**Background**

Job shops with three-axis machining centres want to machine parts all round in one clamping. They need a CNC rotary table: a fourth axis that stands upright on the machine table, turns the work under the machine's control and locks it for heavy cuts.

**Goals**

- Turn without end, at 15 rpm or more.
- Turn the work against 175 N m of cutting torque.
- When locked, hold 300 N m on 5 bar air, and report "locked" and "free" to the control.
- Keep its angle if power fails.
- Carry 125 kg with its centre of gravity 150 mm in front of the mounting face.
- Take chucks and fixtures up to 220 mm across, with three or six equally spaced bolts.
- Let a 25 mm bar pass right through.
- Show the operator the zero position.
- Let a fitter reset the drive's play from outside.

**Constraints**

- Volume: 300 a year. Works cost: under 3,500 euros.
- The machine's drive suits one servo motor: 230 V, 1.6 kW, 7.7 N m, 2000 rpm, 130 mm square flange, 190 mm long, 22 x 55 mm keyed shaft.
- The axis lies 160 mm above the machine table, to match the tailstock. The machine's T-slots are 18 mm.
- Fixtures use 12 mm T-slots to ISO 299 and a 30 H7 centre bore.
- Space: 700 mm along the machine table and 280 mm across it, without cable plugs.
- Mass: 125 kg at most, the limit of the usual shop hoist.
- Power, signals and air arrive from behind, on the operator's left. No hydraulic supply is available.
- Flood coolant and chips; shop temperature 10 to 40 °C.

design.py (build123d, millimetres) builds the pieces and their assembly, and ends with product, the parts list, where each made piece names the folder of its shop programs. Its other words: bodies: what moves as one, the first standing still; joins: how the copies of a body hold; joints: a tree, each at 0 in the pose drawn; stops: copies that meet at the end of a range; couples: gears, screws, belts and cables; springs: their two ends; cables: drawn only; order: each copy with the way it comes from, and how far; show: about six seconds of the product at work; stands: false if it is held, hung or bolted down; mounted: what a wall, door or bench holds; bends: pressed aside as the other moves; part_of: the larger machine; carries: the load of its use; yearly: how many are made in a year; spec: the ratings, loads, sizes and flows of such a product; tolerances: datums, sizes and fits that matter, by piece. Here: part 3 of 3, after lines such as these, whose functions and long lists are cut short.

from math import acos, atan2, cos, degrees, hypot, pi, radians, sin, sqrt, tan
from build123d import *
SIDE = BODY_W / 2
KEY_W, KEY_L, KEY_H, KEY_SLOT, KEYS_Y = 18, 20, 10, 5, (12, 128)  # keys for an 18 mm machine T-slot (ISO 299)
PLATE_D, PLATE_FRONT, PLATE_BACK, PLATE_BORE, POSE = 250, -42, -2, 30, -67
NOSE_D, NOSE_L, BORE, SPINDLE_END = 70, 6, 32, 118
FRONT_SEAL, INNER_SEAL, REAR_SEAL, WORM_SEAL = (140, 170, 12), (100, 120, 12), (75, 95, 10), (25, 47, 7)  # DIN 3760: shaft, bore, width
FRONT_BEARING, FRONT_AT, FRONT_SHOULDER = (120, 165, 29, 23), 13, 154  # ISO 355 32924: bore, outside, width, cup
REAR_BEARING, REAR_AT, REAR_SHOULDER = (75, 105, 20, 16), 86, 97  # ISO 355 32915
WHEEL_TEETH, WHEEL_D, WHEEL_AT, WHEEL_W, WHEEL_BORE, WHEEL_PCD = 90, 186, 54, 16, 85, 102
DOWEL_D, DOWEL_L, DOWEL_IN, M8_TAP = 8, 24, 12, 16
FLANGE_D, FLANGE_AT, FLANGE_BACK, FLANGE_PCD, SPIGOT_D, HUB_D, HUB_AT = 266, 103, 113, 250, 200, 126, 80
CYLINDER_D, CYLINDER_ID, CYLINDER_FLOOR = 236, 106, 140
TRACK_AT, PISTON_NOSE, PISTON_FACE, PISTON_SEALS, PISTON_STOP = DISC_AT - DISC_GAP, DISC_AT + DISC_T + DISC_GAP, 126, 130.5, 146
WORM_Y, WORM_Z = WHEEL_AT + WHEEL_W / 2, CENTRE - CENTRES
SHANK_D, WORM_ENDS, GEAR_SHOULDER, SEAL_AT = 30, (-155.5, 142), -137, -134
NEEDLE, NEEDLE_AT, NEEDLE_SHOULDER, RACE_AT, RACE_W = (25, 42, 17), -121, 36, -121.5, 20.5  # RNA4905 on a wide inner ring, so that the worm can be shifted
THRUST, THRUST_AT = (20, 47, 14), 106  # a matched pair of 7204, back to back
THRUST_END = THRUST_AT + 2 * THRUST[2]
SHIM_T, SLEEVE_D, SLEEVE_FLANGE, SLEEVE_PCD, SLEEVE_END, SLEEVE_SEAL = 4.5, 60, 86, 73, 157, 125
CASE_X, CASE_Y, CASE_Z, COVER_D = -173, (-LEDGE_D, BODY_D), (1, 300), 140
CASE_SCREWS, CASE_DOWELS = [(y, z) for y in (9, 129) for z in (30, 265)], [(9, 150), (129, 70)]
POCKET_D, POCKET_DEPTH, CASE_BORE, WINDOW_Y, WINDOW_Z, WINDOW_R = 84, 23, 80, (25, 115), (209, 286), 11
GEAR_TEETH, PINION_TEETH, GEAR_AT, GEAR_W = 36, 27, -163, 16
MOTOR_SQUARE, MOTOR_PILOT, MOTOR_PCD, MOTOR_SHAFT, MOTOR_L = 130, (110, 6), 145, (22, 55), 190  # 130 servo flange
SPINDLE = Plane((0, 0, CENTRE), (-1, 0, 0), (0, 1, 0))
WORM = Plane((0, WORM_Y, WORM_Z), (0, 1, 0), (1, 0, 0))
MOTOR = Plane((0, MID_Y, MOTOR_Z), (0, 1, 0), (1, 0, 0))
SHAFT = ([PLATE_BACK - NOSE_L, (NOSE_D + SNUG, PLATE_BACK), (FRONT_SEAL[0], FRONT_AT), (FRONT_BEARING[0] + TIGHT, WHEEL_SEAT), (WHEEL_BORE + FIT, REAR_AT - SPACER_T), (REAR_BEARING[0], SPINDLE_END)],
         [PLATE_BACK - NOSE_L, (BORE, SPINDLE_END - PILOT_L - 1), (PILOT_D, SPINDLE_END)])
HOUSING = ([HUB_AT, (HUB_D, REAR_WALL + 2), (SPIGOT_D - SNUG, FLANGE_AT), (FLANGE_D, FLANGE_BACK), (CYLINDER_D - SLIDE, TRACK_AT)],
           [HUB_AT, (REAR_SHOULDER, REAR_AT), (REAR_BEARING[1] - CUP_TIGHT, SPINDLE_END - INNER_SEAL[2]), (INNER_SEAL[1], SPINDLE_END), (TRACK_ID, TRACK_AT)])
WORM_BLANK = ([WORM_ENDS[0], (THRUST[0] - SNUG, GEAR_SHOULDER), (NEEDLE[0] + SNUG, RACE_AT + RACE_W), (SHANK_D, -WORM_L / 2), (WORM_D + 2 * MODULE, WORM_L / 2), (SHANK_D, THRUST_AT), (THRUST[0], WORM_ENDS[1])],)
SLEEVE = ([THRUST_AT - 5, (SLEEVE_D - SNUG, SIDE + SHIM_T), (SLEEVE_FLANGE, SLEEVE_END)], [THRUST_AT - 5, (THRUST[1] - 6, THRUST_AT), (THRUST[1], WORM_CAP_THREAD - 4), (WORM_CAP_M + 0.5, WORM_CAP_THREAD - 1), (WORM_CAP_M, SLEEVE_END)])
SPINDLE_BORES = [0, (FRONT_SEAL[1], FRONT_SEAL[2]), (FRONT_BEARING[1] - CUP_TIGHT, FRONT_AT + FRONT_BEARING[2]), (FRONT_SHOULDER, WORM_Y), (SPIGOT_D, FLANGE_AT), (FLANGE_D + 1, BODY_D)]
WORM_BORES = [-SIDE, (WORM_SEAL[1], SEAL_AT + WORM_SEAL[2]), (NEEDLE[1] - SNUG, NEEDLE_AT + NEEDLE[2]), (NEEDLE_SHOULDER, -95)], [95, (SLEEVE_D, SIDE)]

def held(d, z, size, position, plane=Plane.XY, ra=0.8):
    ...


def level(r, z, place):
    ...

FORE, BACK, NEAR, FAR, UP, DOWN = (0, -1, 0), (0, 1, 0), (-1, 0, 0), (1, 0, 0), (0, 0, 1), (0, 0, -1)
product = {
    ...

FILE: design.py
    "tolerances": {
        "Body": {"general": "ISO 2768-mK", "datums": [[60, 60, 0], [KEY_W / 2, 60, KEY_SLOT / 2]],
                 "features": [held(SPINDLE_BORES[2][0], FRONT_AT + 10, "JS6", 0.02, SPINDLE), held(SPIGOT_D, FLANGE_AT - 8, "H6", 0.02, SPINDLE), held(FRONT_SEAL[1], 6, "H8", 0.1, SPINDLE, 1.6),
                              held(SLEEVE_D, THRUST_END, "H6", 0.02, WORM), held(WORM_BORES[0][2][0], NEEDLE_AT + 8, "JS6", 0.02, WORM), held(WORM_SEAL[1], SEAL_AT, "H8", 0.1, WORM, 1.6),
                              *[held(DOWEL_D, 5, "H7", 0.05, Plane((-SIDE, *spot), z_dir=FAR), 1.6) for spot in CASE_DOWELS],
                              *[{"at": [side * KEY_W / 2, 60, KEY_SLOT / 2], "place": 0.025} for side in (-1, 1)]]},
        "Gear case": {"general": "ISO 2768-mK", "features": [held(CASE_BORE, CASE_X + 2, "H7", 0.05, MOTOR, 1.6)]},
        "Spindle": {"general": "ISO 2768-mK", "features": [*[held(d, end - 3, "js5", 0.01, ra=0.4) for d, end in SHAFT[0][1:5]], held(REAR_BEARING[0], REAR_AT + 8, "h5", 0.01, ra=0.4), level(60, PLATE_BACK, 0.01)]},
        "Faceplate": {"general": "ISO 2768-mK", "features": [held(NOSE_D, PLATE_BACK - 3, "H5", 0.01), held(PLATE_BORE, PLATE_FRONT + 10, "H7", 0.01), level(35, PLATE_FRONT, 0.01)]},
        # The teeth run true to the bore within 0.005, and their pitch error sums to 0.008 at most
        "Worm wheel": {"general": "ISO 2768-fH", "features": [held(WHEEL_BORE, WORM_Y, "H6", 0.02)]},
        "Worm": {"general": "ISO 2768-fH", "features": [held(WORM_BLANK[0][2][0], NEEDLE_AT, "js5", 0.015, ra=0.4), held(THRUST[0], THRUST_AT + 14, "h5", 0.015, ra=0.4)]},
        "Worm sleeve": {"general": "ISO 2768-mK", "features": [held(SLEEVE[0][1][0], THRUST_AT + 10, "h6", 0.02), held(THRUST[1], THRUST_AT + 14, "H6", 0.02)]},
        "Bearing housing": {"general": "ISO 2768-mK", "features": [held(HOUSING[0][2][0], FLANGE_AT - 2, "h5", 0.01), held(HOUSING[1][2][0], REAR_AT + 8, "JS6", 0.01), level(114, TRACK_AT, 0.03), level(120, FLANGE_BACK, 0.03)]},
        "Piston": {"general": "ISO 2768-fH", "features": [held(CYLINDER_ID, PISTON_SEALS + 2, "H7", 0.02, ra=0.4), level(113, PISTON_NOSE, 0.03), level(60, CYLINDER_FLOOR, 0.03)]},
        "Rear plate": {"general": "ISO 2768-mK", "features": [held(CYLINDER_D, PISTON_SEALS, "H8", 0.03), level(60, CYLINDER_FLOOR, 0.05)]},
        "Motor pinion": {"general": "ISO 2768-fH", "features": [held(MOTOR_SHAFT[0], GEAR_AT, "H6", 0.01)]},
        "together": [["Body", "Gear case"], ["Spindle", "Worm wheel"]]}}
